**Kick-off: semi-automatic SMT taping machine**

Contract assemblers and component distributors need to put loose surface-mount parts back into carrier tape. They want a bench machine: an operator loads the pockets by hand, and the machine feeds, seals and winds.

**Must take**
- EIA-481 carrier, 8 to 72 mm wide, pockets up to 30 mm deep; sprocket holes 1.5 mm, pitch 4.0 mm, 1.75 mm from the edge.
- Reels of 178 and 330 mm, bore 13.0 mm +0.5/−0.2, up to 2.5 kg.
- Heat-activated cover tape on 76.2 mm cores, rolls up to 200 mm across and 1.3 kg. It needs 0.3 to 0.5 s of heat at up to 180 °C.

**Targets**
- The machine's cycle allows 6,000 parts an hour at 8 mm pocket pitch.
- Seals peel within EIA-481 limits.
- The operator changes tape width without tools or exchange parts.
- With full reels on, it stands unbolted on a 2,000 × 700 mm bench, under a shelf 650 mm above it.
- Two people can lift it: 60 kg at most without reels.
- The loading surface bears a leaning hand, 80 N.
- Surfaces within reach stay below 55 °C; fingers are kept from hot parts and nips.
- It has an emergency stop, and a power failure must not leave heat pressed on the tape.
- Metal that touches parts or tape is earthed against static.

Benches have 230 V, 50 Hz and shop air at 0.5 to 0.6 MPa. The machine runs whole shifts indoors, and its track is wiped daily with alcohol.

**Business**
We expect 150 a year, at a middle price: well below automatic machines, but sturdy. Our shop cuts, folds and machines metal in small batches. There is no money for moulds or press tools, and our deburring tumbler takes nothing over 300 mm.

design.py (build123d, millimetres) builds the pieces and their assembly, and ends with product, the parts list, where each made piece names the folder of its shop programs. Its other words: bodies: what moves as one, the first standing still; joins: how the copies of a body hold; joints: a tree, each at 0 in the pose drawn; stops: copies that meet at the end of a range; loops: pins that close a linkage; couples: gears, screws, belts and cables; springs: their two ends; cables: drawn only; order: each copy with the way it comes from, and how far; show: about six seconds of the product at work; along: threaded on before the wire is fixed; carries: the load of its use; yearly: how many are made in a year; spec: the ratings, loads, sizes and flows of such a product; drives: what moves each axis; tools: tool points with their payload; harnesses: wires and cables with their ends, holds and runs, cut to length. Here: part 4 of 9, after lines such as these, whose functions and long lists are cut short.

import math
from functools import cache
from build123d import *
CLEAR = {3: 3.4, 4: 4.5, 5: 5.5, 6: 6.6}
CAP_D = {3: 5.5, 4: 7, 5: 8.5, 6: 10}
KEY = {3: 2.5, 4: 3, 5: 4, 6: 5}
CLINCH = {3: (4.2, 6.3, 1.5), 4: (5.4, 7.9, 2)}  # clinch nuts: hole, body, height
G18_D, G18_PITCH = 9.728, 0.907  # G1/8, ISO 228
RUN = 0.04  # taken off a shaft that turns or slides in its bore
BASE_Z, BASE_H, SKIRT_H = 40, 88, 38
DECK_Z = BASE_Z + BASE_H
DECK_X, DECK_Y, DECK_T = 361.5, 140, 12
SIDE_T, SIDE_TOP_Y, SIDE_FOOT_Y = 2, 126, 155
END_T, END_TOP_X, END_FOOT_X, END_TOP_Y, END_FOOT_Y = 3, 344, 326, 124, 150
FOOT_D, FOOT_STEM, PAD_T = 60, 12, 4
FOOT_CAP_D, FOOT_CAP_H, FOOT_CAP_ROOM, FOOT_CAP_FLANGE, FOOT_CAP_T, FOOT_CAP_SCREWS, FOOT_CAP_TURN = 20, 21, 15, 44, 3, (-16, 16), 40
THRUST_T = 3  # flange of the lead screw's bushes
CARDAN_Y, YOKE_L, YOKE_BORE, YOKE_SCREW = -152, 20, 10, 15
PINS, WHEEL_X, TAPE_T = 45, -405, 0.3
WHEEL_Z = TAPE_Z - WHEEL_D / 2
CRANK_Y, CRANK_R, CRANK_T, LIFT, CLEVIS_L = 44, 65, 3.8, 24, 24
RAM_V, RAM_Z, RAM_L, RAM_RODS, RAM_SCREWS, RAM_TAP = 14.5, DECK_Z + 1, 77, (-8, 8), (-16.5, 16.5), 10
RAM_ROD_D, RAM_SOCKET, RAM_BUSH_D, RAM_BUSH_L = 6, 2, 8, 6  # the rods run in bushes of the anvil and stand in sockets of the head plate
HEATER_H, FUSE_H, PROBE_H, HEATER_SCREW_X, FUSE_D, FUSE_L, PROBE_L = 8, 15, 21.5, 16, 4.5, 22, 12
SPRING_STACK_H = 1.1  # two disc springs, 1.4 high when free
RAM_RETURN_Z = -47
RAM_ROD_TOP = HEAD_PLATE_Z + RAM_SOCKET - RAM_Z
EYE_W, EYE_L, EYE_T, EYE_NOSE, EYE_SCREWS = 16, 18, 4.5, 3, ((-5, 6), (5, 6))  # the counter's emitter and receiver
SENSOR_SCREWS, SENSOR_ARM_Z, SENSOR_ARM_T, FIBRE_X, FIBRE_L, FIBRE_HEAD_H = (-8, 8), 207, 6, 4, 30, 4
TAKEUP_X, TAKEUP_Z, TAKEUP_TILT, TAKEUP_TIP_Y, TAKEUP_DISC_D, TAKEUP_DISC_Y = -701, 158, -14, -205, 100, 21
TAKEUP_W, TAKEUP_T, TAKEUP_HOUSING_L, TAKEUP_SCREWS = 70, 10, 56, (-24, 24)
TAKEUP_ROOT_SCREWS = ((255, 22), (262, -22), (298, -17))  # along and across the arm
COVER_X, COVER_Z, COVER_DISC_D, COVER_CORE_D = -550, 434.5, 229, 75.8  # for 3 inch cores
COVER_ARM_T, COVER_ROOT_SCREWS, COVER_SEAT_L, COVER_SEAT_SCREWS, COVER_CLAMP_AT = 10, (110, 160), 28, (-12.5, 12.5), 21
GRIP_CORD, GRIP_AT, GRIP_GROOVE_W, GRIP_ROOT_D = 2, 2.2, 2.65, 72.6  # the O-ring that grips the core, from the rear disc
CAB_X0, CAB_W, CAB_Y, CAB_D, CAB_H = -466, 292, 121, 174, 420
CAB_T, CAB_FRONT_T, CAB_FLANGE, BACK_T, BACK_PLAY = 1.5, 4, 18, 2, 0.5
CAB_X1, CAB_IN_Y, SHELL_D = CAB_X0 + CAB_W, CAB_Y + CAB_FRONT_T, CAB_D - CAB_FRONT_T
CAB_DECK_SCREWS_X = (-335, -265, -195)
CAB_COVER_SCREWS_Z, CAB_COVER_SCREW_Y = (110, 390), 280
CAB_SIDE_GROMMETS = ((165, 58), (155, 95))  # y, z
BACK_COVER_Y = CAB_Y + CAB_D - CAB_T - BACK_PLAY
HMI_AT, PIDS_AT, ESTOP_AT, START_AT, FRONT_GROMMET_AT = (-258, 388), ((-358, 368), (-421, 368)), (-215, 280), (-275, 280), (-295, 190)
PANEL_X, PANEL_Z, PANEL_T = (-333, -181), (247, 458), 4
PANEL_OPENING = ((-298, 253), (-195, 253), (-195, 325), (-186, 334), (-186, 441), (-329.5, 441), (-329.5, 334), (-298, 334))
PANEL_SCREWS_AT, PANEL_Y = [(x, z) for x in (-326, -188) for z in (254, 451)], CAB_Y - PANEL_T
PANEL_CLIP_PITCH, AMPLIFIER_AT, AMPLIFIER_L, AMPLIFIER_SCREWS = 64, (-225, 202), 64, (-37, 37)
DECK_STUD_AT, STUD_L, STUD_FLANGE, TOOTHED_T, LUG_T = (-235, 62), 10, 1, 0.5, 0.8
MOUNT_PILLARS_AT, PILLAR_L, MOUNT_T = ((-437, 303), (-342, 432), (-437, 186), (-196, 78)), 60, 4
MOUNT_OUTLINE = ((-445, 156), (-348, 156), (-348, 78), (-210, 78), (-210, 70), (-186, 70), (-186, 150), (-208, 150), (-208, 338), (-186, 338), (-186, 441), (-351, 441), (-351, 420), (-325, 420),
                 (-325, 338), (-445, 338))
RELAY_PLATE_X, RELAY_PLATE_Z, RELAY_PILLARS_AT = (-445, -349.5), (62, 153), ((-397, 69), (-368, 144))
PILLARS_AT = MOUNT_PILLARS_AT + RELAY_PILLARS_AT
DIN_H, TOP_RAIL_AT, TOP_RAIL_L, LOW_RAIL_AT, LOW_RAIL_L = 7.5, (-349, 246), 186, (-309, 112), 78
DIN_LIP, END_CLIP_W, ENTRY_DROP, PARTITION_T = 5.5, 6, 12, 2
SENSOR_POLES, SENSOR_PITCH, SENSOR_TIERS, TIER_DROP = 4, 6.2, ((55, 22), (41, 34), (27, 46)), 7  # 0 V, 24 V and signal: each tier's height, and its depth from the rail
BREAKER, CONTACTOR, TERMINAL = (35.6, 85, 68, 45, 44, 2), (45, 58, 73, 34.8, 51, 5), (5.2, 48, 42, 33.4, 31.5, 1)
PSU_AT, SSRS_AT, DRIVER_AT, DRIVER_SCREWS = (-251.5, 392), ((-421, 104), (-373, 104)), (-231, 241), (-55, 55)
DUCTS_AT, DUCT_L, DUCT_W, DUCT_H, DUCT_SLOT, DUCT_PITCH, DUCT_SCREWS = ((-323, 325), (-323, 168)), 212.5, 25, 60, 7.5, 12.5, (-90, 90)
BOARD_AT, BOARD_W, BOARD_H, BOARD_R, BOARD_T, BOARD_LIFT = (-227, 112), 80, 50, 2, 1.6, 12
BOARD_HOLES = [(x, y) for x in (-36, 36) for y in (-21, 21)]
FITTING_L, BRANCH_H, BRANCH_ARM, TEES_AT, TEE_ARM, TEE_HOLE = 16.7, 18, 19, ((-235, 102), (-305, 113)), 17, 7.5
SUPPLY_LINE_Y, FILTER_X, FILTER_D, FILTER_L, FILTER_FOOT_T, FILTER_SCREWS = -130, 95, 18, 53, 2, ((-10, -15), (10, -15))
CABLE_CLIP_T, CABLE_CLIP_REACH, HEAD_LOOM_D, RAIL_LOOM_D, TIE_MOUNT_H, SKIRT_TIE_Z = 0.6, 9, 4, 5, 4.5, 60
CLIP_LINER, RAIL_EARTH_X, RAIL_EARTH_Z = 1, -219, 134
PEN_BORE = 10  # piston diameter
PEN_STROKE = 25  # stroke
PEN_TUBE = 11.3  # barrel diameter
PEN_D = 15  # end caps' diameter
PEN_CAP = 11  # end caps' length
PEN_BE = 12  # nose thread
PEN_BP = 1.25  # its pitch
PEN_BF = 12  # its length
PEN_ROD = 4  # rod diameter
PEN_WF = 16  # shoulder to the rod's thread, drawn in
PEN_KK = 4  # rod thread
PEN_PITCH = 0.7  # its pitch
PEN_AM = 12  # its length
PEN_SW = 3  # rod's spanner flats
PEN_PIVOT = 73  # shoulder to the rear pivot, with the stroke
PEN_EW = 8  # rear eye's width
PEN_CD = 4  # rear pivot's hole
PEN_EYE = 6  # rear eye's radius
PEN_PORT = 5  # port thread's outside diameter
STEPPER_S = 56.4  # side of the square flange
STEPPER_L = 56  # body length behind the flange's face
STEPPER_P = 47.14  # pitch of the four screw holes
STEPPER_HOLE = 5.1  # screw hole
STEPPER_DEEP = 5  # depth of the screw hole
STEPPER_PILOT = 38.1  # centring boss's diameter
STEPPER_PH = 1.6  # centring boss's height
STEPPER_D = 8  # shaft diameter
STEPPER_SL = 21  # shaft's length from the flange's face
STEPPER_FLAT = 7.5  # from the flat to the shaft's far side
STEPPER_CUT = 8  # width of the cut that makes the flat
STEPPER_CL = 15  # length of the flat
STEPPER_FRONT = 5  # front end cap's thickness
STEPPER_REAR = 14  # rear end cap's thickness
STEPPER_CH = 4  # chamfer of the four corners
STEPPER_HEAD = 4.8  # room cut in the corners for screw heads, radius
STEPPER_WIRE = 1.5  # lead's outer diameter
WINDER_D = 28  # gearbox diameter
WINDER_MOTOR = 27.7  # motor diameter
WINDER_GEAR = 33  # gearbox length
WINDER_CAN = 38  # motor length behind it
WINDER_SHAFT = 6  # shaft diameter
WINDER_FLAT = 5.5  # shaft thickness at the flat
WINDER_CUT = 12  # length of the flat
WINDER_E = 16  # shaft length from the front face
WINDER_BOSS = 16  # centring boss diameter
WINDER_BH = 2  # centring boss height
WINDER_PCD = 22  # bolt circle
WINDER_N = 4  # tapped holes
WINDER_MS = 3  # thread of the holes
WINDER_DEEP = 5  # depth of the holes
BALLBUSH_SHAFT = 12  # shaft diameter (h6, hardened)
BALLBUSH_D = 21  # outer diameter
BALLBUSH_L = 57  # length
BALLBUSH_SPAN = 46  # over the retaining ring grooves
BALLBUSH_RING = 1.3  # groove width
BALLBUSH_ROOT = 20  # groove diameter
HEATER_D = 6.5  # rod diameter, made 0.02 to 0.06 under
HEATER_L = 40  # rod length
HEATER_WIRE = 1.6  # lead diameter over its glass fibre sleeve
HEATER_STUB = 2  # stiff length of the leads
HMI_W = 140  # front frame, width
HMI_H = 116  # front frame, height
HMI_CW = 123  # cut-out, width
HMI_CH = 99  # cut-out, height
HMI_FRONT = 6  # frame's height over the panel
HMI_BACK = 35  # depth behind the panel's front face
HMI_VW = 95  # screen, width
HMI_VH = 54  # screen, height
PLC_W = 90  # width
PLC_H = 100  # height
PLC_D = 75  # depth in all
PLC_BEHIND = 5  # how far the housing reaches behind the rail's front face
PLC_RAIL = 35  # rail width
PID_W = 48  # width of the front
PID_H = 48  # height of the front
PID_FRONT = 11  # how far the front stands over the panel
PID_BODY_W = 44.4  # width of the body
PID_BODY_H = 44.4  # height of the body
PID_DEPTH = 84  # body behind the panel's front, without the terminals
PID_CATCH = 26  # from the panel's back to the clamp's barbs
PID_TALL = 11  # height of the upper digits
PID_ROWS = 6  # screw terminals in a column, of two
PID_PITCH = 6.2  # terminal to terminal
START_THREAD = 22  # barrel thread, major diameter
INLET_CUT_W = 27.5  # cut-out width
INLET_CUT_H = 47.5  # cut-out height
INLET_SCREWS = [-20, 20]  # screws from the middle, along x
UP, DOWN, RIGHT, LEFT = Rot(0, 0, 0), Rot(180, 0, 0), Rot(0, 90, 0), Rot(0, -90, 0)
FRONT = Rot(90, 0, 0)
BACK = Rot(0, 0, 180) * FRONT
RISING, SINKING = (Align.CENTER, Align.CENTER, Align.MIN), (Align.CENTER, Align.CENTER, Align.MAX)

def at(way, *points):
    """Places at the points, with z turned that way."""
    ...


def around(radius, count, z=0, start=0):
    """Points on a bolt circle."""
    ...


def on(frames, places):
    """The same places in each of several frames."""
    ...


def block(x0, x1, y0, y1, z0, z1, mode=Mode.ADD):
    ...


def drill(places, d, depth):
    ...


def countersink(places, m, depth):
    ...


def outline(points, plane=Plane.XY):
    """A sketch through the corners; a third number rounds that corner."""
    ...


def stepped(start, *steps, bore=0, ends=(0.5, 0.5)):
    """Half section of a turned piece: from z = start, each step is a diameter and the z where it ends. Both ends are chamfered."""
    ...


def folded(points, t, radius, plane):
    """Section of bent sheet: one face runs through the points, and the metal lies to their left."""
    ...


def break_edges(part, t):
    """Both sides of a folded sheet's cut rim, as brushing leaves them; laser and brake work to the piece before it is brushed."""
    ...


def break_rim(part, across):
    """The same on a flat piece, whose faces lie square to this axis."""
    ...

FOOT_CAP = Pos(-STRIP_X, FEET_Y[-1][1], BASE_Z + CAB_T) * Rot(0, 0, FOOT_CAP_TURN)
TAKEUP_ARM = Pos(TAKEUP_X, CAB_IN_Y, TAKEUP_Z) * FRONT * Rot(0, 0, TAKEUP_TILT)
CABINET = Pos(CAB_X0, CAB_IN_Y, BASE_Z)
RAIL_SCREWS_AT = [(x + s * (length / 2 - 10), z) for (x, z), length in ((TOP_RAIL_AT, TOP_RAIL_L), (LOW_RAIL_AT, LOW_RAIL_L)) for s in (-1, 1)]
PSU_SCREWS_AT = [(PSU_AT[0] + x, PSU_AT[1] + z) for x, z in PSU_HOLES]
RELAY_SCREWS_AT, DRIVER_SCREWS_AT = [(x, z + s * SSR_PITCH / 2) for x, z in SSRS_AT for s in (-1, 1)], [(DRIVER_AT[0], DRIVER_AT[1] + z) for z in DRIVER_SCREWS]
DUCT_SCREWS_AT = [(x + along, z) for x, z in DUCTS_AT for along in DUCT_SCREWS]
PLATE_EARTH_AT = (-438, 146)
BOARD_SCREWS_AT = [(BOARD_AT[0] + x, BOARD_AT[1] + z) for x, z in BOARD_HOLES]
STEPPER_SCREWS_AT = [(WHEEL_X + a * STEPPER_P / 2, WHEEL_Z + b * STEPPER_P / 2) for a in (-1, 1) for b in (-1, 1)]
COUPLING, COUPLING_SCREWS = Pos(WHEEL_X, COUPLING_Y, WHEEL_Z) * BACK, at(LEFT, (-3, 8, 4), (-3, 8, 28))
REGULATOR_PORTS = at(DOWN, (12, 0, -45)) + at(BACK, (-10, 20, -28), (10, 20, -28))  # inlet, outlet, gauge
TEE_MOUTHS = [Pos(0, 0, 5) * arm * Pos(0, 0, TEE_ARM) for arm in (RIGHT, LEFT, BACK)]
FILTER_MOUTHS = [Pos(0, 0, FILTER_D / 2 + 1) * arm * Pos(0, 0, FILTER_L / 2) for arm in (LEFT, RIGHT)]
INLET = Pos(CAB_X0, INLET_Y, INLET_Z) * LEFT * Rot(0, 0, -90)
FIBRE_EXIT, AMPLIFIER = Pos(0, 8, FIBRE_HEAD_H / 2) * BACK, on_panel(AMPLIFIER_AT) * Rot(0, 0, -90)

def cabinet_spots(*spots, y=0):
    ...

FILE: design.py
def make_cabinet_front(brushed=True):
    arm_screws = [(TAKEUP_ARM * Pos(*p)).position for p in TAKEUP_ROOT_SCREWS]
    holes = {38.5: [(WHEEL_X, WHEEL_Z)], 20: [FRONT_GROMMET_AT], 4: STEPPER_SCREWS_AT + PANEL_SCREWS_AT, CLEAR[4]: PILLARS_AT,
             3: [(AMPLIFIER_AT[0], AMPLIFIER_AT[1] + z) for z in AMPLIFIER_SCREWS],
             CLEAR[5]: [(p.X, p.Z) for p in arm_screws] + [(COVER_X + x, COVER_Z) for x in COVER_ROOT_SCREWS] + [(x, DECK_Z - DECK_T / 2) for x in CAB_DECK_SCREWS_X]}
    with BuildPart() as part:
        with BuildSketch(Plane.XZ):
            RectangleRounded(CAB_W, CAB_H, 2 * CAB_T, align=Align.MIN)
            with Locations(*[(x - CAB_X0, z - BASE_Z) for x, z in PIDS_AT]):
                Rectangle(45, 45, mode=Mode.SUBTRACT)
        extrude(amount=CAB_FRONT_T)
        if brushed:
            break_rim(part, Axis.Y)
        extrude(outline([(x - CAB_X0, z - BASE_Z, 3) for x, z in PANEL_OPENING], Plane.XZ), CAB_FRONT_T, mode=Mode.SUBTRACT)
        for d, spots in holes.items():
            drill(cabinet_spots(*spots), d, CAB_FRONT_T)
    return part.part


def cabinet_plate(xs, zs):
    return outline([(xs[i] - CAB_X0, zs[k] - BASE_Z, 3) for i, k in ((0, 0), (1, 0), (1, 1), (0, 1))], Plane.XZ)


def make_operator_panel():
    """Origin: on its back."""
    cut_outs = [(HMI_AT, HMI_CW + 0.5, HMI_CH + 0.5), ((START_AT[0], START_AT[1] + START_THREAD / 2), 3.2, 4)]
    with BuildPart() as part:
        extrude(cabinet_plate(PANEL_X, PANEL_Z), PANEL_T)
        with BuildSketch(Plane.XZ):
            for (x, z), width, height in cut_outs:
                with Locations((x - CAB_X0, z - BASE_Z)):
                    Rectangle(width, height)
        extrude(amount=PANEL_T, mode=Mode.SUBTRACT)
        drill(cabinet_spots(ESTOP_AT, START_AT), 22.3, PANEL_T)
        drill(cabinet_spots(*PANEL_SCREWS_AT), CLEAR[4], PANEL_T)
    return part.part

def make_cabinet_shell(brushed=True):
    """Floor, left wall and roof in one sheet, each with a mitred flange at the back."""
    bend, gap = 2 * CAB_T, 1
    flat, lip = SHELL_D - bend - 1, [(0, 0), (0, bend + 1), (CAB_FLANGE, bend + 1)][::-1]
    edges = [((0, 0), (0, 0, 1), (1, 0, 0), CAB_W), ((0, CAB_H), (1, 0, 0), (0, 0, -1), CAB_H), ((CAB_W, CAB_H), (0, 0, -1), (-1, 0, 0), CAB_W)]
    with BuildPart() as part:
        extrude(folded([(CAB_W, CAB_H), (0, CAB_H), (0, 0), (CAB_W, 0)], CAB_T, CAB_T, Plane.XZ), -flat)
        for (x, z), inward, along, length in edges:
            plane = Plane(Vector(x, flat, z) + Vector(along) * length, inward, -Vector(along))
            with BuildPart(mode=Mode.PRIVATE) as flange:
                extrude(folded(lip, CAB_T, CAB_T, Plane.XY), length)
                mitre = [(0, bend + gap), (bend, bend + gap), (CAB_FLANGE, CAB_FLANGE + gap)]
                extrude(outline(mitre + [(u, length - v) for u, v in mitre[::-1]], Plane.XZ), -bend - 1, mode=Mode.INTERSECT)
            add(plane * flange.part)
        if brushed:
            break_edges(part, CAB_T)
        root = TAKEUP_Z + (CAB_X0 - TAKEUP_X) * math.tan(math.radians(TAKEUP_TILT)) - BASE_Z
        block(0, CAB_T, 0, TAKEUP_T + 0.5, root - 37.5, root + 37, Mode.SUBTRACT)  # the take-up arm passes here
        cap = CABINET.inverse() * FOOT_CAP
        drill([cap], FOOT_STEM + 2, CAB_T)
        drill([cap * Pos(x, 0) for x in FOOT_CAP_SCREWS], CLEAR[6], CAB_T)
        inlet = CABINET.inverse() * INLET
        with Locations(inlet):
            Box(INLET_CUT_W, INLET_CUT_H, CAB_T, align=SINKING, mode=Mode.SUBTRACT)
        drill([inlet * Pos(x, 0) for x in INLET_SCREWS], CLINCH[3][0], CAB_T)
    return part.part


def make_cabinet_side(brushed=True):
    """Origin: outer face, at the cabinet's lower front edge."""
    with BuildPart() as part:
        block(-CAB_T, 0, 0, SHELL_D - 6.5, CAB_T, CAB_H - CAB_T)
        if brushed:
            break_rim(part, Axis.X)
        drill(at(RIGHT, *[(0, y - CAB_IN_Y, z - BASE_Z) for y, z in CAB_SIDE_GROMMETS]), 20, CAB_T)
        drill(at(RIGHT, *[(0, CAB_COVER_SCREW_Y - CAB_IN_Y, z - BASE_Z) for z in CAB_COVER_SCREWS_Z]), CLINCH[3][0], CAB_T)
    return part.part


def make_cover_guide():
    """The back cover slides between it and the shell's flange. Origin: middle of the outer corner."""
    with BuildPart() as part:
        extrude(folded([(-16, 0), (0, 0), (0, 12)], CAB_T, CAB_T, Plane.YZ), 130, both=True)
    return part.part


def make_back_cover(brushed=True):
    """Its countersinks are left bare, so that the screws earth it. Origin: middle of the outer corner."""
    with BuildPart() as part:
        extrude(folded([(0, -22), (0, 0), (4 - CAB_W, 0)], BACK_T, BACK_T, Plane.XY), CAB_H / 2 - 3.5, both=True)
        if brushed:
            break_edges(part, BACK_T)
        countersink(at(RIGHT, *[(0, CAB_COVER_SCREW_Y - BACK_COVER_Y, z - BASE_Z - CAB_H / 2) for z in CAB_COVER_SCREWS_Z]), 3, BACK_T)
    return part.part


def make_mounting_plate(brushed=True):
    """Origin: on the face that carries the units."""
    with BuildPart() as part:
        extrude(outline([(x - CAB_X0, z - BASE_Z, 3) for x, z in MOUNT_OUTLINE], Plane.XZ), MOUNT_T)
        if brushed:
            break_rim(part, Axis.Y)
        drill(cabinet_spots(*MOUNT_PILLARS_AT), CLEAR[4], MOUNT_T)
        drill(cabinet_spots(*RAIL_SCREWS_AT, *DRIVER_SCREWS_AT, *DUCT_SCREWS_AT), 4, MOUNT_T)
        drill(cabinet_spots(*PSU_SCREWS_AT, *BOARD_SCREWS_AT), CLEAR[3], MOUNT_T)
    return part.part


def make_relay_plate():
    """Origin: as the mounting plate's."""
    with BuildPart() as part:
        extrude(cabinet_plate(RELAY_PLATE_X, RELAY_PLATE_Z), MOUNT_T)
        drill(cabinet_spots(*RELAY_PILLARS_AT), CLEAR[4], MOUNT_T)
        drill(cabinet_spots(*RELAY_SCREWS_AT, PLATE_EARTH_AT), 4, MOUNT_T)
    return part.part


def make_interface_board():
    with BuildPart() as part:
        with BuildSketch():
            RectangleRounded(BOARD_W, BOARD_H, BOARD_R)
        extrude(amount=BOARD_T)
        drill(at(DOWN, *BOARD_HOLES), 3.2, BOARD_T)
    return part.part


# ---------------------------------------------------------------- Standard parts

def hexagon(flats, z0, z1, mode=Mode.ADD):
    with BuildSketch(Plane.XY.offset(z0)) as sketch:
        RegularPolygon(flats / 2, 6, major_radius=False)
    extrude(sketch.sketch, z1 - z0, mode=mode)


@cache
def make_screw(standard, m, length):
    r, tip = m / 2, 0.12 * m
    shank = [(0, -length), (r - tip, -length), (r, tip - length)]
    heads = {"ISO4762": ([(r, 0), (CAP_D[m] / 2, 0), (CAP_D[m] / 2, 0.9 * m), (CAP_D[m] / 2 - 0.1 * m, m), (0, m)], KEY[m]),
             "ISO7380": ([(r, 0), (0.95 * m, 0), (0.95 * m, 0.08 * m), (0.75 * m, 0.38 * m, 0.5 * m), (0.42 * m, 0.55 * m), (0, 0.55 * m)], {3: 2, 4: 2.5, 5: 3, 6: 4}[m]),
             "ISO10642": ([(r, -0.62 * m), (1.12 * m, 0), (0, 0)], {3: 2, 4: 2.5, 5: 3, 6: 4}[m]),
             "ISO4026": ([(r, 0), (0, 0)], r)}
    head, key = heads[standard]
    with BuildPart() as part:
        revolve(outline(shank + head, Plane.XZ), Axis.Z)
        hexagon(key, head[-1][1] - 0.4 * m, head[-1][1], Mode.SUBTRACT)
    return part.part


def nut(flats, bore, height):
    with BuildPart() as part:
        hexagon(flats, 0, height)
        drill([DOWN], bore, height)
    return part.part


def clinch_nut(m):
    hole, body, height = CLINCH[m]
    with BuildPart() as part:
        revolve(stepped(-0.9, (hole, 0), (body, height), bore=m, ends=(0, 0)), Axis.Z)
    return part.part


def make_thrust_bush():
    with BuildPart() as part:
        revolve(stepped(-7, (16, 0), (22, THRUST_T), bore=10, ends=(0.3, 0.3)), Axis.Z)
    return part.part


def make_grease_nipple():
    with BuildPart() as part:
        revolve(outline([(1, -5.5), (2.4, -5.5), (3, -4.9), (3, 3), (2, 5.5), (2, 6), (3.25, 7.5), (3.25, 8.2), (2, 10.5), (0, 10.5), (0, 9), (1, 9)], Plane.XZ), Axis.Z)
        hexagon(7, 0, 3)
    return part.part


def circlip(groove, outer):
    with BuildPart() as part:
        with BuildSketch():
            with Locations((0, -0.4)):
                Circle(outer / 2)
            with Locations((-2, groove / 2 + 1.5), (2, groove / 2 + 1.5)):
                Circle(1.7)
                Circle(0.8, mode=Mode.SUBTRACT)
            Circle(groove / 2, mode=Mode.SUBTRACT)
            Rectangle(0.8, outer, align=(Align.CENTER, Align.MIN), mode=Mode.SUBTRACT)
        extrude(amount=1)
    return part.part


def make_joint_yoke():
    """Origin: the joint's centre; the ears lie on x."""
    with BuildPart() as part:
        revolve(stepped(-3, (16, YOKE_L)), Axis.Z)
        block(-5, 5, -8, 8, -3, 9, Mode.SUBTRACT)
        for s in (-1, 1):
            block(-8, 8, s * 3, s * 8, -3, 9, Mode.SUBTRACT)
        drill(at(RIGHT, (8, 0, 0)), 3.05, 16)
        drill([Pos(0, 0, YOKE_L)], 8, YOKE_BORE)
        drill(at(RIGHT, (8, 0, YOKE_SCREW)), 4, 8)
    return part.part


def make_joint_cross():
    with BuildPart() as part:
        Box(9.9, 9.9, 5)
        chamfer(part.edges().filter_by(Axis.Z), 2.5)
        with Locations(RIGHT, FRONT):
            Cylinder(1.5, 15.6)
    return part.part


def make_coupling():
    """Two clamp hubs and the sliding disc between them, drawn as one"""
    with BuildPart() as part:
        revolve(stepped(0, (25, 11), (24, 21), (25, 32), bore=8), Axis.Z)
        drill([Pos(0, 0, 21)], 14, 10)
        for z0, z1 in ((0, 11), (21, 32)):  # clamp slits
            block(-0.5, 0.5, 0, 13, z0, z1, Mode.SUBTRACT)
        drill(on(COUPLING_SCREWS, [DOWN]), 6, 10)
        drill(COUPLING_SCREWS, CLEAR[3], 3)
        drill(COUPLING_SCREWS, 3, 16)
    return part.part


def make_seal_cylinder_body():
    """Origin: middle of the top face."""
    with BuildPart() as part:
        block(-20, 20, -6.5, 6.5, -RAM_L, 0)
        chamfer(part.edges().filter_by(Axis.Z), 0.5)
        drill(at(UP, *[(x, 0) for x in RAM_RODS]), 6.05, 25)
        drill(at(UP, *[(x, 0, -25) for x in RAM_RODS]), 10, 16)
        drill(at(UP, *[(x, 0) for x in RAM_SCREWS]), 3, RAM_TAP)
        drill(at(DOWN, (0, 0, -RAM_L)), 5, 6)
        drill(at(DOWN, (0, 0, -RAM_L)), 2.5, RAM_L - 22)  # the air comes in over both pistons
        drill(at(UP, *[(x, 0, -22) for x in RAM_RODS]), 9, 3)
        drill(at(RIGHT, (8, 0, -23.5)), 2.5, 16)
        drill(at(LEFT, (-20, 0, RAM_RETURN_Z)), 5, 6)  # the second port leads under both pistons
        drill(at(LEFT, (-20, 0, RAM_RETURN_Z)), 2.5, 13)
        drill(at(DOWN, (RAM_RODS[0], 0, RAM_RETURN_Z - 1)), 2, 8)
        drill(at(RIGHT, (8, 3.5, -39.5)), 2, 16)
    return part.part


def make_seal_cylinder_rod():
    with BuildPart() as part:
        revolve(stepped(-31, (9.95, -25), (RAM_ROD_D - RUN, RAM_ROD_TOP), ends=(0.3, 0.3)), Axis.Z)
        drill([Pos(0, 0, RAM_ROD_TOP)], 3, 10)
    return part.part


def make_flow_elbow():
    with BuildPart() as part:
        revolve(stepped(-4, (5, 0), (11, 12)), Axis.Z)
        with Locations((0, 0, 18)):
            Sphere(9, rotation=(0, 0, 180))
        with Locations(Pos(0, 0, 18) * RIGHT):
            Cylinder(5, 16, align=RISING)
        drill(at(DOWN, (0, 0, -4)), 2.5, 23)
        drill(at(RIGHT, (16, 0, 18)), 4.2, 18)
    return part.part


def make_speed_controller():
    with BuildPart() as part:
        revolve(stepped(-4, (5, 0), (9, 14), (5, 18), (8, 21), (4, 25), (7, 30)), Axis.Z)
        with Locations(Pos(0, 0, 8) * RIGHT):
            Cylinder(4, 15, align=RISING)
        drill(at(DOWN, (0, 0, -4)), 2.5, 13)
        drill(at(RIGHT, (15, 0, 8)), 4.2, 17)
    return part.part


def push_fitting(tube):
    with BuildPart() as part:
        revolve(stepped(-6, (G18_D, 5), (tube + 6, 14.5), (tube + 4, FITTING_L)), Axis.Z)
        hexagon(13, 0, 5)
        drill([Pos(0, 0, FITTING_L)], tube - 1, 23)
        drill([Pos(0, 0, FITTING_L)], tube + 0.2, 15)
    return part.part


def branch_fitting(*arms):
    """A G1/8 stud with sockets for 6 mm tube that point these ways."""
    with BuildPart() as part:
        revolve(stepped(-6, (G18_D, 5), (13, BRANCH_H + 7), ends=(0.5, 1)), Axis.Z)
        hexagon(14, 0, 5)
        for arm in on([Pos(0, 0, BRANCH_H)], arms):
            with Locations(arm):
                Cylinder(6, BRANCH_ARM, align=RISING)
        mouths = [Pos(0, 0, BRANCH_H) * arm * Pos(0, 0, BRANCH_ARM) for arm in arms]
        drill(mouths, 6.2, 14)
        drill(mouths, 4.5, BRANCH_ARM)
        drill(at(DOWN, (0, 0, -6)), 5, BRANCH_H + 9)
    return part.part


def make_union_tee():
    """Origin: on the face that it is screwed to."""
    with BuildPart() as part:
        block(-5.5, 11, -5.5, 11, 0, 10)
        fillet(part.edges().filter_by(Axis.Z), 3)
        with Locations(*TEE_MOUTHS):
            Cylinder(4.8, TEE_ARM, align=SINKING)
        drill(TEE_MOUTHS, 4.2, 13)
        drill(TEE_MOUTHS[:2], 3, TEE_ARM)
        drill(TEE_MOUTHS[2:], 2.5, TEE_ARM)
        drill(at(DOWN, (TEE_HOLE, TEE_HOLE)), 3.2, 10)
    return part.part


def make_air_filter():
    """Origin: on the face that it is screwed to."""
    with BuildPart() as part:
        block(-14, 14, -20, 6, 0, FILTER_FOOT_T)
        fillet(part.edges().filter_by(Axis.Z), 3)
        with Locations(FILTER_MOUTHS[0] * Pos(0, 0, -FILTER_L / 2)):
            Cylinder(6, FILTER_L)
            Cylinder(FILTER_D / 2, FILTER_L - 20)
        drill(FILTER_MOUTHS, 6.2, 14)
        drill(FILTER_MOUTHS[:1], 4.5, FILTER_L)
        drill(at(DOWN, *FILTER_SCREWS), CLEAR[3], FILTER_FOOT_T)
    return part.part


def make_silencer():
    with BuildPart() as part:
        revolve(stepped(-6, (G18_D, 4), (9, 7), ends=(0.5, 1.5)), Axis.Z)
        hexagon(12, 0, 4)
        drill(at(DOWN, (0, 0, -6)), 5, 10)
    return part.part


def make_air_inlet():
    with BuildPart() as part:
        revolve(stepped(-26, (11, -22), (14, 5), (11, 10)), Axis.Z)
        hexagon(17, 0, 5)
        drill([Pos(0, 0, 10)], 5, 36)
        drill([Pos(0, 0, 10), Pos(0, 0, -26) * DOWN], 6.2, 16)
    return part.part


def make_regulator_body():
    with BuildPart() as part:
        block(-20, 20, -20, 20, -45, 0)
        chamfer(part.edges().filter_by(Axis.Z), 3)
        revolve(stepped(0, (30, 11), (25, 14), ends=(0, 0)), Axis.Z)
        drill(REGULATOR_PORTS, G18_D, 8)
        drill(REGULATOR_PORTS, 5, 20)
        drill(at(RIGHT, (15, 0, -28)), 8, 30)  # valve chamber
        drill([Pos(0, 0, 14)], 10.05, 14)
    return part.part


def make_regulator_knob():
    with BuildPart() as part:
        revolve(stepped(0, (10, 14.2), (30, 28), ends=(0.5, 2)), Axis.Z)
    return part.part


def make_regulator_nut():
    with BuildPart() as part:
        revolve(stepped(END_T, (41, END_T + 7), bore=30), Axis.Z)
        drill(at(DOWN, *around(21.5, 16, END_T)), 4, 7)
    return part.part


def make_gauge_case():
    with BuildPart() as part:
        revolve(stepped(-36, (11, -22), (40, 0), (47, 4), (42, 8)), Axis.Z)
        drill([Pos(0, 0, 8)], 37, 2)
        drill(at(DOWN, (0, 0, -36)), 4.2, 14)
    return part.part


def make_gauge_dial():
    with BuildPart() as part:
        revolve(stepped(6, (37, 7), ends=(0, 0)), Axis.Z)
        with Locations((0, 0, 7)):
            with PolarLocations(15.5, 11, -45, 297):
                Box(4, 0.6, 0.6, mode=Mode.SUBTRACT)
        extrude(outline([(-1.5, -4), (1.5, -4), (0, 13)], Plane.XY.offset(7)), 0.6)
    return part.part


def make_speed_pot_body():
    with BuildPart() as part:
        revolve(stepped(-13.5, (24, -SIDE_T), (8, 3.5), ends=(0.5, 0)), Axis.Z)
        drill([Pos(0, 0, 3.5)], 6.05, 10)
        for x in (-7, 0, 7):  # solder tags
            block(x - 1.2, x + 1.2, -0.25, 0.25, -18.5, -13.5)
    return part.part


def make_speed_dial():
    with BuildPart() as part:
        revolve(stepped(0.5, (54, 6), ends=(0.3, 1.5)), Axis.Z)
        with BuildSketch(Plane.XY.offset(6)):
            SlotOverall(46, 9)
        extrude(amount=7)
        fillet(part.edges().group_by(Axis.Z)[-1], 2)
        drill([DOWN], 15, 4)
        drill([DOWN], 6, 11)
    return part.part


def make_clevis():
    """Origin: on the pin's axis."""
    with BuildPart() as part:
        block(-4, 4, -4, 4, -CLEVIS_L, 5)
        block(-4, 4, -2, 2, -16, 5, Mode.SUBTRACT)
        drill(at(BACK, (0, 4, 0)), 4, 8)
        drill(at(DOWN, (0, 0, -CLEVIS_L)), 4, 8)
    return part.part


def make_clevis_pin():
    with BuildPart() as part:
        revolve(stepped(-6, (4, -4.7), (3.2, -4.05), (4, 4), (6, 5), ends=(0.4, 0.2)), Axis.Z)
    return part.part


def make_e_clip():
    with BuildPart() as part:
        with BuildSketch():
            Circle(3.6)
            Circle(1.6, mode=Mode.SUBTRACT)
            Rectangle(2.7, 4, align=(Align.CENTER, Align.MAX), mode=Mode.SUBTRACT)
        extrude(amount=0.6)
    return part.part


def make_thermocouple():
    with BuildPart() as part:
        revolve(stepped(-4.5, (4, 4), (3.5, PROBE_L)), Axis.Z)
        hexagon(6, 0, 4)
    return part.part


def make_hole_sensor():
    """Emitter or receiver. Origin: on the back, behind the lens."""
    with BuildPart() as part:
        block(-EYE_W / 2, EYE_W / 2, -EYE_NOSE, EYE_L - EYE_NOSE, 0, EYE_T)
        fillet(part.edges().filter_by(Axis.Z), 1)
        drill([Pos(0, 0, EYE_T)], 2.6, 0.3)
        drill(at(DOWN, *EYE_SCREWS), 3.2, EYE_T)
    return part.part


def make_pocket_fibre_head():
    """Origin: under the hexagon."""
    with BuildPart() as part:
        revolve(stepped(-FIBRE_L, (4, 0), ends=(0.3, 0)), Axis.Z)
        hexagon(7, 0, FIBRE_HEAD_H)  # the fibre leaves from its side
        with Locations(FIBRE_EXIT):
            Cylinder(1.6, 5, align=SINKING)
    return part.part


def din_rail(length):
    with BuildPart() as part:
        extrude(folded([(-17.5, DIN_H - 1), (-13.5, DIN_H - 1), (-13.5, 0), (13.5, 0), (13.5, DIN_H - 1), (17.5, DIN_H - 1)], 1, 0.5, Plane.YZ), length / 2, both=True)
        drill(at(DOWN, *[(s * (length / 2 - 10), 0) for s in (-1, 1)]), CLEAR[4], 1)
    return part.part


def rail_foot(width):
    """Cuts the hooks that grip a top-hat rail."""
    Box(width, 32, DIN_LIP, align=RISING, mode=Mode.SUBTRACT)
    with Locations((0, 0, DIN_LIP)):
        Box(width, 35.2, 1.2, align=SINKING, mode=Mode.SUBTRACT)


def make_terminal_partition():
    """Stands between the mains and the 24 V terminals."""
    with BuildPart() as part:
        Box(PARTITION_T, TERMINAL[1] + 8, DIN_LIP + TERMINAL[2] + 3, align=RISING)
        fillet(part.edges().filter_by(Axis.X), 2)
        rail_foot(PARTITION_T)
    return part.part


def rail_unit(width, height, depth, nose, shoulder, poles):
    """A unit on a 35 mm top-hat rail, EN 60715. Origin: middle of its back."""
    pitch = width / poles
    with BuildPart() as part:
        Box(width, height, DIN_LIP + shoulder, align=RISING)
        Box(width, nose, DIN_LIP + depth, align=RISING)
        rail_foot(width)
        with Locations((0, 0, DIN_LIP + shoulder - ENTRY_DROP)), GridLocations(pitch, height, poles, 2):
            Box(min(0.7 * pitch, 8), 12, 6, mode=Mode.SUBTRACT)  # wire entries
        with Locations((0, 0, DIN_LIP + shoulder)), GridLocations(pitch, (height + nose) / 2, poles, 2):
            Cylinder(min(0.35 * pitch, 3.5), 6, mode=Mode.SUBTRACT)  # screw wells
    return part.part


def make_sensor_terminals():
    """A three-level terminal for each sensor and the pedal, with a clamp for every core; the two lower levels are bridged. Origin: middle of its back."""
    with BuildPart() as part:
        for height, depth in SENSOR_TIERS:
            Box(SENSOR_POLES * SENSOR_PITCH, height, DIN_LIP + depth, align=RISING)
        rail_foot(SENSOR_POLES * SENSOR_PITCH)
        for height, depth in SENSOR_TIERS:
            with Locations((0, 0, DIN_LIP + depth - TIER_DROP)), GridLocations(SENSOR_PITCH, height, SENSOR_POLES, 2):
                Box(4, 12, 5, mode=Mode.SUBTRACT)  # wire entries
            with Locations((0, 0, DIN_LIP + depth)), GridLocations(SENSOR_PITCH, height - 7, SENSOR_POLES, 2):
                Cylinder(2, 6, mode=Mode.SUBTRACT)  # screw wells
    return part.part


def make_rail_end_clip():
    """Origin: middle of the rail's face."""
    half = [(22, 12), (22, -4), (16, -4), (16, -1), (17.5, -1), (17.5, 0)]
    with BuildPart() as part:
        extrude(outline([(14, 28), *half, *[(-y, z) for y, z in half[::-1]], (-14, 28)], Plane.YZ), END_CLIP_W / 2, both=True)
    return part.part


def make_panel_clip():
    """Hooks on the touch panel's side; its jack screw bears on the back of the operator panel. Origin: there, at the touch panel's side."""
    with BuildPart() as part:
        block(0, 9, -6, 6, -18, -6)
        block(-3, 0, -4, 4, -18, -12)
        drill([Pos(5, 0, -6)], 4, 12)
    return part.part


def make_stepper_driver():
    with BuildPart() as part:
        block(-17, 17, -59, 59, 0, 3)
        block(-17, 17, -49, 49, 3, 66)
        block(-4, 8, -42, 42, 66, 76)  # terminals
        ways = [s * (9 + 5 * k) for s in (-1, 1) for k in range(6)]
        drill(at(LEFT, *[(-4, y, 70) for y in ways]), 3, 6)
        drill(at(UP, *[(2, y, 76) for y in ways]), 3.4, 2)
        for z in range(10, 62, 8):
            block(11, 17, -49, 49, z, z + 4, Mode.SUBTRACT)
        drill(at(DOWN, *[(0, y) for y in DRIVER_SCREWS]), CLEAR[4], 3)
    return part.part


def grommet(hole, bore, panel):
    """Origin: the panel's outer face."""
    with BuildPart() as part:
        revolve(stepped(-panel - 2, (hole + 2, -panel), (hole, 0), (hole + 4, 2), bore=bore, ends=(1.2, 1)), Axis.Z)
    return part.part


def make_fibre_amplifier():
    x = AMPLIFIER_L / 2
    with BuildPart() as part:
        extrude(outline([(-x, 0), (x, 0), (x, 28, 2), (x - 6, 33, 2), (6 - x, 33, 2), (-x, 28, 2)], Plane.XZ), 5, both=True)
        block(-x - 10, x + 10, -5, 5, 0, 2)
        block(-18, 10, -3, 3, 32.5, 33, Mode.SUBTRACT)  # display
        drill(at(DOWN, *[(along, 0) for along in AMPLIFIER_SCREWS]), CLEAR[3], 2)
    return part.part


def make_duct():
    w = DUCT_W / 2
    half = [(w, 0), (w, DUCT_H - 5), (w - 1.5, DUCT_H - 4), (w - 1.5, DUCT_H - 2), (w - 1, DUCT_H - 2), (w - 1, DUCT_H), (w - 2.5, DUCT_H), (w - 2.5, DUCT_H - 5), (w - 1.5, DUCT_H - 6), (w - 1.5, 1.5)]
    with BuildPart() as part:
        extrude(outline(half + [(-y, z) for y, z in half[::-1]], Plane.YZ), DUCT_L / 2, both=True)
        with Locations((0, 0, 8)), GridLocations(DUCT_PITCH, 0, round(DUCT_L / DUCT_PITCH), 1):
            Box(DUCT_SLOT, DUCT_W, DUCT_H, align=RISING, mode=Mode.SUBTRACT)
        drill(at(DOWN, *[(x, 0) for x in DUCT_SCREWS]), CLEAR[4], 1.5)
    return part.part


def make_duct_lid():
    w = DUCT_W / 2
    half = [(w, 1.2), (w, -3.5), (w - 1, -3.5), (w - 1.5, -2.5), (w - 1.5, -2), (w - 1, -2), (w - 1, 0)]
    with BuildPart() as part:
        extrude(outline(half + [(-y, z) for y, z in half[::-1]], Plane.YZ), DUCT_L / 2, both=True)
    return part.part


def make_tie_mount():
    with BuildPart() as part:
        Box(19, 19, 1.5, align=RISING)
        fillet(part.edges().filter_by(Axis.Z), 2)
        Box(9, 5, TIE_MOUNT_H, align=RISING)
        block(-2.2, 2.2, -3, 3, 1.5, TIE_MOUNT_H - 1.2, Mode.SUBTRACT)
    return part.part


def cable_clip(bore):
    """Origin: under the screw; the cable runs along y."""
    middle = (CABLE_CLIP_REACH, bore / 2 + CLIP_LINER + CABLE_CLIP_T)
    with BuildPart() as part:
        with BuildSketch(Plane.XZ):
            with Locations((-3.5, 0)):
                Rectangle(CABLE_CLIP_REACH + 3.5, 2 * CABLE_CLIP_T, align=Align.MIN)
            with Locations(middle):
                Circle(middle[1])
                Circle(bore / 2, mode=Mode.SUBTRACT)
        extrude(amount=3.5, both=True)
        drill([DOWN], 3.2, 2 * CABLE_CLIP_T)
    return part.part


def wave_washer(outer, bore, t, high):
    rise, turns = (high - t) / 2, [math.radians(a) for a in range(0, 360, 10)]
    rims = [Edge.make_spline([(d / 2 * math.cos(a), d / 2 * math.sin(a), rise + rise * math.cos(3 * a)) for a in turns], periodic=True) for d in (bore, outer)]
    with BuildPart() as part:
        extrude(Face.make_surface_from_curves(*rims), t, dir=(0, 0, 1))
    return part.part


def toothed_washer(m):
    with BuildPart() as part:
        with BuildSketch():
            Circle(m)
            Circle(0.535 * m, mode=Mode.SUBTRACT)
            with PolarLocations(m, 8):
                Rectangle(0.45 * m, 0.3 * m, mode=Mode.SUBTRACT)
        extrude(amount=TOOTHED_T)
    return part.part


def make_spring_stack():
    """Two disc springs 8 x 3.2 x 0.5, bore to bore."""
    middle = SPRING_STACK_H / 2
    with BuildPart() as part:
        revolve(outline([(4, 0), (4, 0.5), (2, middle), (4, SPRING_STACK_H - 0.5), (4, SPRING_STACK_H), (1.6, middle + 0.5), (1.6, middle - 0.5)], Plane.XZ), Axis.Z)
    return part.part


def make_earth_stud():
    """ISO 13918 PT. Origin: on top of the welding flange."""
    with BuildPart() as part:
        revolve(stepped(-STUD_FLANGE, (5.5, 0), (4, STUD_L - STUD_FLANGE), ends=(0, 0.3)), Axis.Z)
    return part.part


def make_core_grip():
    with BuildPart() as part:
        Torus((GRIP_ROOT_D + GRIP_CORD) / 2, GRIP_CORD / 2)
    return part.part


# ---------------------------------------------------------------- Catalogue units

def make_pen_body():
    end = PEN_EYE - PEN_PIVOT  # rear cap's face
    with BuildPart() as body:
        with Locations((0, 0, -PEN_CAP / 2), (0, 0, end + PEN_CAP / 2)):
            Cylinder(PEN_D / 2, PEN_CAP)
        chamfer(body.edges(), 0.5)
        with Locations((0, 0, end / 2)):
            Cylinder(PEN_TUBE / 2, -end - PEN_CAP)
        with Locations((0, 0, -PEN_CAP + 1), (0, 0, end + PEN_CAP - 1)):
            Cylinder(PEN_TUBE / 2 + 0.5, 4)  # barrel rolled into the caps
        with Locations((0, 0, PEN_BF / 2)):
            Cylinder(PEN_BE / 2, PEN_BF)
        chamfer(body.edges().group_by(Axis.Z)[-1], PEN_BP * 0.6)
        with Locations((0, 0, end - PEN_EYE / 2)):
            Box(PEN_EW, 2 * PEN_EYE, PEN_EYE)
        with Locations(Location((0, 0, -PEN_PIVOT), (0, 90, 0))):
            Cylinder(PEN_EYE, PEN_EW)
            Cylinder(PEN_CD / 2, 2 * PEN_EW, mode=Mode.SUBTRACT)
        with Locations((0, 0, end / 2)):
            Cylinder(PEN_BORE / 2, -end - 2 * PEN_CAP, mode=Mode.SUBTRACT)
        with Locations((0, 0, PEN_BF - PEN_CAP)):
            Cylinder(PEN_ROD / 2 + 0.1, 2 * PEN_BF, mode=Mode.SUBTRACT)
        with Locations(Location((0, PEN_D / 2, -PEN_CAP / 2), (90, 0, 0)), Location((0, PEN_D / 2, end + PEN_CAP / 2), (90, 0, 0))):
            Cylinder(PEN_PORT / 2, 10, mode=Mode.SUBTRACT)
    return body.part


def make_pen_rod():
    low = PEN_EYE - PEN_PIVOT + PEN_CAP + 0.1
    with BuildPart() as rod:
        with Locations((0, 0, low)):
            Cylinder(PEN_BORE / 2 - 0.1, -PEN_CAP - PEN_STROKE - low - 0.1, align=(Align.CENTER, Align.CENTER, Align.MIN))  # piston
            Cylinder(PEN_ROD / 2, PEN_WF - low, align=(Align.CENTER, Align.CENTER, Align.MIN))
        flat = PEN_WF - PEN_BF - 0.5
        with Locations((PEN_SW, 0, PEN_WF - flat / 2), (-PEN_SW, 0, PEN_WF - flat / 2)):
            Box(PEN_SW, PEN_ROD, flat, mode=Mode.SUBTRACT)  # spanner flats
        with Locations((0, 0, PEN_WF + PEN_AM / 2)):
            Cylinder(PEN_KK / 2, PEN_AM)
        chamfer(rod.edges().group_by(Axis.Z)[-1], PEN_PITCH * 0.6)
    return rod.part


def stepper_body(top, tall):
    """A length of the body behind the flange, with room for the screw heads."""
    with BuildPart() as body:
        with Locations((0, 0, top - tall / 2)):
            Box(STEPPER_S, STEPPER_S, tall)
        chamfer(body.edges().filter_by(Axis.Z), STEPPER_CH)
        with Locations((0, 0, top - tall / 2)), PolarLocations(STEPPER_P / math.sqrt(2), 4, 45):
            Cylinder(STEPPER_HEAD, tall, mode=Mode.SUBTRACT)
            Box(STEPPER_S, 2 * STEPPER_HEAD, tall, align=(Align.MIN, Align.CENTER, Align.CENTER), mode=Mode.SUBTRACT)
    return body.part


def make_stepper_caps():
    with BuildPart() as caps:
        with Locations((0, 0, -STEPPER_FRONT / 2)):
            Box(STEPPER_S, STEPPER_S, STEPPER_FRONT)
        chamfer(caps.edges().filter_by(Axis.Z), STEPPER_CH)
        with Locations((0, 0, STEPPER_PH / 2)):
            Cylinder(STEPPER_PILOT / 2, STEPPER_PH)
        with Locations((0, 0, STEPPER_PH)):
            Hole(STEPPER_D / 2 + 0.1, STEPPER_PH + STEPPER_FRONT - 1)
            CounterBoreHole(STEPPER_D / 2 + 0.1, STEPPER_D * 0.9, 0.6, STEPPER_PH + 1)  # shallow recess in front of the bearing
        with Locations(*[(x, y, 0) for x in (-STEPPER_P / 2, STEPPER_P / 2) for y in (-STEPPER_P / 2, STEPPER_P / 2)]):
            Hole(STEPPER_HOLE / 2, STEPPER_DEEP)
        add(stepper_body(STEPPER_REAR - STEPPER_L, STEPPER_REAR))
        with Locations((0, -STEPPER_S / 2, STEPPER_REAR * 0.6 - STEPPER_L)):
            Box(4 * STEPPER_WIRE + 1.5, 4, STEPPER_WIRE + 1.5, mode=Mode.SUBTRACT)  # where the leads come out
    return caps.part


def make_stepper_stator():
    return stepper_body(-STEPPER_FRONT, STEPPER_L - STEPPER_FRONT - STEPPER_REAR)


def make_stepper_shaft():
    low = 1.2 - STEPPER_FRONT
    with BuildPart() as shaft:
        with Locations((0, 0, (STEPPER_SL + low) / 2)):
            Cylinder(STEPPER_D / 2, STEPPER_SL - low)
        chamfer(shaft.edges().group_by(Axis.Z)[-1], 0.06 * STEPPER_D)
        with Locations((0, STEPPER_FLAT - STEPPER_D / 2, STEPPER_SL - STEPPER_CL / 2)):
            Box(STEPPER_CUT, STEPPER_D, STEPPER_CL, align=(Align.CENTER, Align.MIN, Align.CENTER), mode=Mode.SUBTRACT)
    return shaft.part


def make_stepper_leads():
    with BuildPart() as leads:  # the first 12 mm of about 300
        with Locations(*[Location((k * STEPPER_WIRE * 1.05, -STEPPER_S / 2 - 5, STEPPER_REAR * 0.6 - STEPPER_L), (90, 0, 0)) for k in (-1.5, -0.5, 0.5, 1.5)]):
            Cylinder(STEPPER_WIRE / 2, 14)
    return leads.part


def make_winder_gearbox():
    with BuildPart() as box:
        with Locations((0, 0, -WINDER_GEAR / 2)):
            Cylinder(WINDER_D / 2, WINDER_GEAR)
        chamfer(box.edges(), 0.4)
        with BuildSketch(Plane.XY.offset(-WINDER_DEEP - 1), Plane.XY.offset(2 - WINDER_GEAR)):
            Circle(WINDER_D / 2)
            Circle(WINDER_D / 2 - 0.4, mode=Mode.SUBTRACT)
        extrude(amount=0.5, mode=Mode.SUBTRACT)  # joints of front cover, ring gear and motor flange
        with Locations((0, 0, WINDER_BH / 2)):
            Cylinder(WINDER_BOSS / 2, WINDER_BH)
        with PolarLocations(WINDER_PCD / 2, WINDER_N, 45):
            Cylinder(WINDER_MS / 2, 2 * WINDER_DEEP, mode=Mode.SUBTRACT)
        Cylinder(WINDER_SHAFT / 2 + 0.1, 2 * WINDER_DEEP, mode=Mode.SUBTRACT)
    return box.part


def make_winder_motor():
    end = -WINDER_GEAR - WINDER_CAN
    with BuildPart() as motor:
        with Locations((0, 0, end + WINDER_CAN / 2)):
            Cylinder(WINDER_MOTOR / 2, WINDER_CAN)
        fillet(motor.edges().group_by(Axis.Z)[0], WINDER_MOTOR * 0.03)
        with Locations((0, 0, end + WINDER_CAN * 0.45)):
            Cylinder(WINDER_MOTOR / 2 + 0.08, WINDER_CAN * 0.6)  # flux ring rolled round the can
        with Locations((0, 0, end - 1)):
            Cylinder(WINDER_MOTOR * 0.16, 2)  # rear bearing
        with Locations((WINDER_MOTOR * 0.33, 0, end - 2.5), (-WINDER_MOTOR * 0.33, 0, end - 2.5)):
            Box(0.5, WINDER_MOTOR * 0.09, 7)  # terminals
    return motor.part


def make_winder_shaft():
    with BuildPart() as shaft:
        with Locations((0, 0, (WINDER_E - WINDER_DEEP) / 2)):
            Cylinder(WINDER_SHAFT / 2, WINDER_E + WINDER_DEEP)
        chamfer(shaft.edges().group_by(Axis.Z)[-1], 0.4)
        with Locations((WINDER_FLAT, 0, WINDER_E - WINDER_CUT / 2)):
            Box(WINDER_SHAFT, WINDER_SHAFT, WINDER_CUT, mode=Mode.SUBTRACT)  # the flat
    return shaft.part

def make_ballbush_bush():
    with BuildPart() as bush:
        Cylinder(BALLBUSH_D / 2, BALLBUSH_L, align=RISING)
        chamfer(bush.edges().filter_by(GeomType.CIRCLE), BALLBUSH_D * 0.02)
        with Locations((0, 0, (BALLBUSH_L - BALLBUSH_SPAN) / 2), (0, 0, (BALLBUSH_L + BALLBUSH_SPAN) / 2 - BALLBUSH_RING)):  # grooves for retaining rings
            Cylinder(BALLBUSH_D, BALLBUSH_RING, align=RISING, mode=Mode.SUBTRACT)
            Cylinder(BALLBUSH_ROOT / 2, BALLBUSH_RING, align=RISING)
        with Locations((0, 0, 0), (0, 0, BALLBUSH_L - BALLBUSH_D * 0.03)):  # the end seals lie a little inside the sleeve
            Cylinder(BALLBUSH_D * 0.3 + BALLBUSH_SHAFT * 0.2, BALLBUSH_D * 0.03, align=RISING, mode=Mode.SUBTRACT)
        Cylinder(BALLBUSH_SHAFT / 2 + 0.02, BALLBUSH_L, align=RISING, mode=Mode.SUBTRACT)
    return bush.part


def make_heater_rod():
    with BuildPart() as rod:
        Cylinder(HEATER_D / 2, HEATER_L, align=(Align.CENTER, Align.CENTER, Align.MIN))
        chamfer(rod.edges().sort_by(Axis.Z)[0], HEATER_D * 0.05)  # the welded end disc
        with Locations((0, 0, HEATER_L)):  # the sheath's open end, which holds the plug
            Cylinder(HEATER_D / 2 - 0.5, 3, align=(Align.CENTER, Align.CENTER, Align.MAX), mode=Mode.SUBTRACT)
    return rod.part


def make_heater_end_plug():
    with BuildPart() as plug:
        with Locations((0, 0, HEATER_L - 3)):
            Cylinder(HEATER_D / 2 - 0.5, 2.6, align=(Align.CENTER, Align.CENTER, Align.MIN))
        with Locations((-HEATER_D * 0.2, 0, HEATER_L), (HEATER_D * 0.2, 0, HEATER_L)):
            Cylinder(HEATER_WIRE / 2, 8, mode=Mode.SUBTRACT)
    return plug.part


def make_heater_leads():
    with BuildPart() as leads:
        with Locations((-HEATER_D * 0.2, 0, HEATER_L - 3), (HEATER_D * 0.2, 0, HEATER_L - 3)):
            Cylinder(HEATER_WIRE / 2, 3 + HEATER_STUB, align=RISING)
    return leads.part


def make_hmi_housing():
    with BuildPart() as housing:
        Box(HMI_W, HMI_H, HMI_FRONT, align=(Align.CENTER, Align.CENTER, Align.MIN))
        fillet(housing.edges().filter_by(Axis.Z), 4)
        Box(HMI_CW - 1, HMI_CH - 1, HMI_BACK, align=(Align.CENTER, Align.CENTER, Align.MAX))
        with Locations((0, 0, HMI_FRONT)):
            Box(HMI_VW, HMI_VH, 1.5, align=(Align.CENTER, Align.CENTER, Align.MAX), mode=Mode.SUBTRACT)
        with Locations((0, -HMI_CH / 2, -HMI_BACK * 0.6)):
            with GridLocations(HMI_CW / 6, 1, 4, 1):
                Box(17, 16, 12, mode=Mode.SUBTRACT)  # sockets
        with Locations((0, 0, -CAB_FRONT_T - 15)):
            with GridLocations(HMI_CW - 1, PANEL_CLIP_PITCH, 2, 2):
                Box(6, 8.2, 6, mode=Mode.SUBTRACT)  # the clips hook in here
    return housing.part


def make_hmi_screen():
    with BuildPart() as screen:
        with Locations((0, 0, HMI_FRONT - 1.5)):
            Box(HMI_VW - 0.2, HMI_VH - 0.2, 1.2, align=(Align.CENTER, Align.CENTER, Align.MIN))
    return screen.part


def make_plc_housing():
    with BuildPart() as housing:
        with Locations((0, 0, -PLC_BEHIND)):
            Box(PLC_W, PLC_H, PLC_D * 0.7, align=(Align.CENTER, Align.CENTER, Align.MIN))
            Box(PLC_W, PLC_H * 0.5, PLC_D, align=(Align.CENTER, Align.CENTER, Align.MIN))  # the front with lamps
        Box(PLC_W, PLC_RAIL + 0.4, 1.3, align=(Align.CENTER, Align.CENTER, Align.MAX), mode=Mode.SUBTRACT)  # room for the rail's flanges
        Box(PLC_W, PLC_RAIL - 4, PLC_BEHIND, align=(Align.CENTER, Align.CENTER, Align.MAX), mode=Mode.SUBTRACT)  # hook above and latch below stay
        count = max(int(PLC_W // 6), 2)
        with Locations((0, PLC_H * 0.4, PLC_D * 0.7 - PLC_BEHIND), (0, -PLC_H * 0.4, PLC_D * 0.7 - PLC_BEHIND)):
            with GridLocations(5.08, 1, count, 1):
                Cylinder(1.8, 6, mode=Mode.SUBTRACT)  # terminal screws
        with Locations((0, PLC_H / 2, PLC_D * 0.5), (0, -PLC_H / 2, PLC_D * 0.5)):
            with GridLocations(5.08, 1, count, 1):
                Box(3, 12, 3, mode=Mode.SUBTRACT)  # wire entries
    return housing.part


def pid_barb(side):
    y, z = PID_BODY_H / 2, -CAB_FRONT_T - PID_CATCH
    return outline([(side * (y + 0.1), z), (side * (y - 0.5), z), (side * (y + 0.1), z + 2)], Plane.YZ)


def make_pid_case():
    key = 0.15 * min(PID_W, PID_H)
    with BuildPart() as case:
        with Locations((0, 0, PID_FRONT / 2)):
            Box(PID_W, PID_H, PID_FRONT)
        chamfer(case.edges().group_by(Axis.Z)[-1], 1.5)
        with Locations((0, 0.13 * PID_H, PID_FRONT)):
            Box(0.86 * PID_W, 0.64 * PID_H, 1.2, mode=Mode.SUBTRACT)  # window
        with Locations((0, -0.35 * PID_H, PID_FRONT)):
            with GridLocations(0.21 * PID_W, 0, 4, 1):
                Box(1.1 * key, 0.7 * key, 1.2)  # keys: set, shift, down, up
        with Locations((0, 0, -PID_DEPTH / 2)):
            Box(PID_BODY_W, PID_BODY_H, PID_DEPTH)
        for side in (-1, 1):
            with Locations((side * (PID_BODY_W / 2 - 5), 0, -PID_DEPTH)):
                Box(10, PID_ROWS * PID_PITCH, 10, mode=Mode.SUBTRACT)
                with GridLocations(0, PID_PITCH, 1, PID_ROWS + 1):
                    Box(10, 0.9, 10)  # ribs between the terminals
        with Locations((0, 0, -PID_DEPTH - 5)):
            Box(PID_BODY_W, PID_BODY_H, 10, mode=Mode.SUBTRACT)
        for side in (-1, 1):
            extrude(pid_barb(side), PID_BODY_W / 4 + 0.2, both=True, mode=Mode.SUBTRACT)
    return case.part


def make_pid_clamp():
    with BuildPart() as clamp:
        with Locations((0, 0, -CAB_FRONT_T - 5)):
            Box(PID_BODY_W + 3.4, PID_BODY_H + 3.4, 10)
        with Locations((0, 0, -CAB_FRONT_T - 19)):
            Box(0.5 * PID_BODY_W, PID_BODY_H + 2.8, 18)  # tongues that catch on the body
        with Locations((0, 0, -CAB_FRONT_T - 15)):
            Box(PID_BODY_W + 0.2, PID_BODY_H + 0.2, 40, mode=Mode.SUBTRACT)
        for side in (-1, 1):
            extrude(pid_barb(side), PID_BODY_W / 4, both=True)
    return clamp.part


def make_pid_digits():
    with BuildPart() as digits:
        for tall, middle in ((PID_TALL, 0.13 * PID_H + 0.55 * PID_TALL), (0.75 * PID_TALL, 0.13 * PID_H - 0.6 * PID_TALL)):  # measured above, wanted below
            bar, wide, step = 0.13 * tall, 0.55 * tall, 0.75 * tall
            with BuildSketch(Plane.XY.offset(PID_FRONT - 0.6)):
                with Locations((0, middle)):
                    with GridLocations(step, (tall - bar) / 2, 4, 3):
                        Rectangle(wide - 2 * bar - 0.2, bar)
                    for side in (-1, 1):
                        with Locations((side * (wide - bar) / 2, 0)):
                            with GridLocations(step, tall / 2, 4, 2):
                                Rectangle(bar, tall / 2 - 0.3)
            extrude(amount=0.2)
    return digits.part


def make_pid_terminals():
    with BuildPart() as terminals:
        with Locations((0, 0, -PID_DEPTH + 4.5)):
            with GridLocations(PID_BODY_W - 9, PID_PITCH, 2, PID_ROWS):
                Box(7, PID_PITCH - 1.2, 1)
        with Locations((0, 0, -PID_DEPTH + 3)):
            with GridLocations(PID_BODY_W - 9, PID_PITCH, 2, PID_ROWS):
                Cylinder(2.5, 2)
        with Locations((0, 0, -PID_DEPTH + 2)):
            with GridLocations(PID_BODY_W - 9, PID_PITCH, 2, PID_ROWS):
                Box(5, 0.8, 1.6, mode=Mode.SUBTRACT)
    return terminals.part
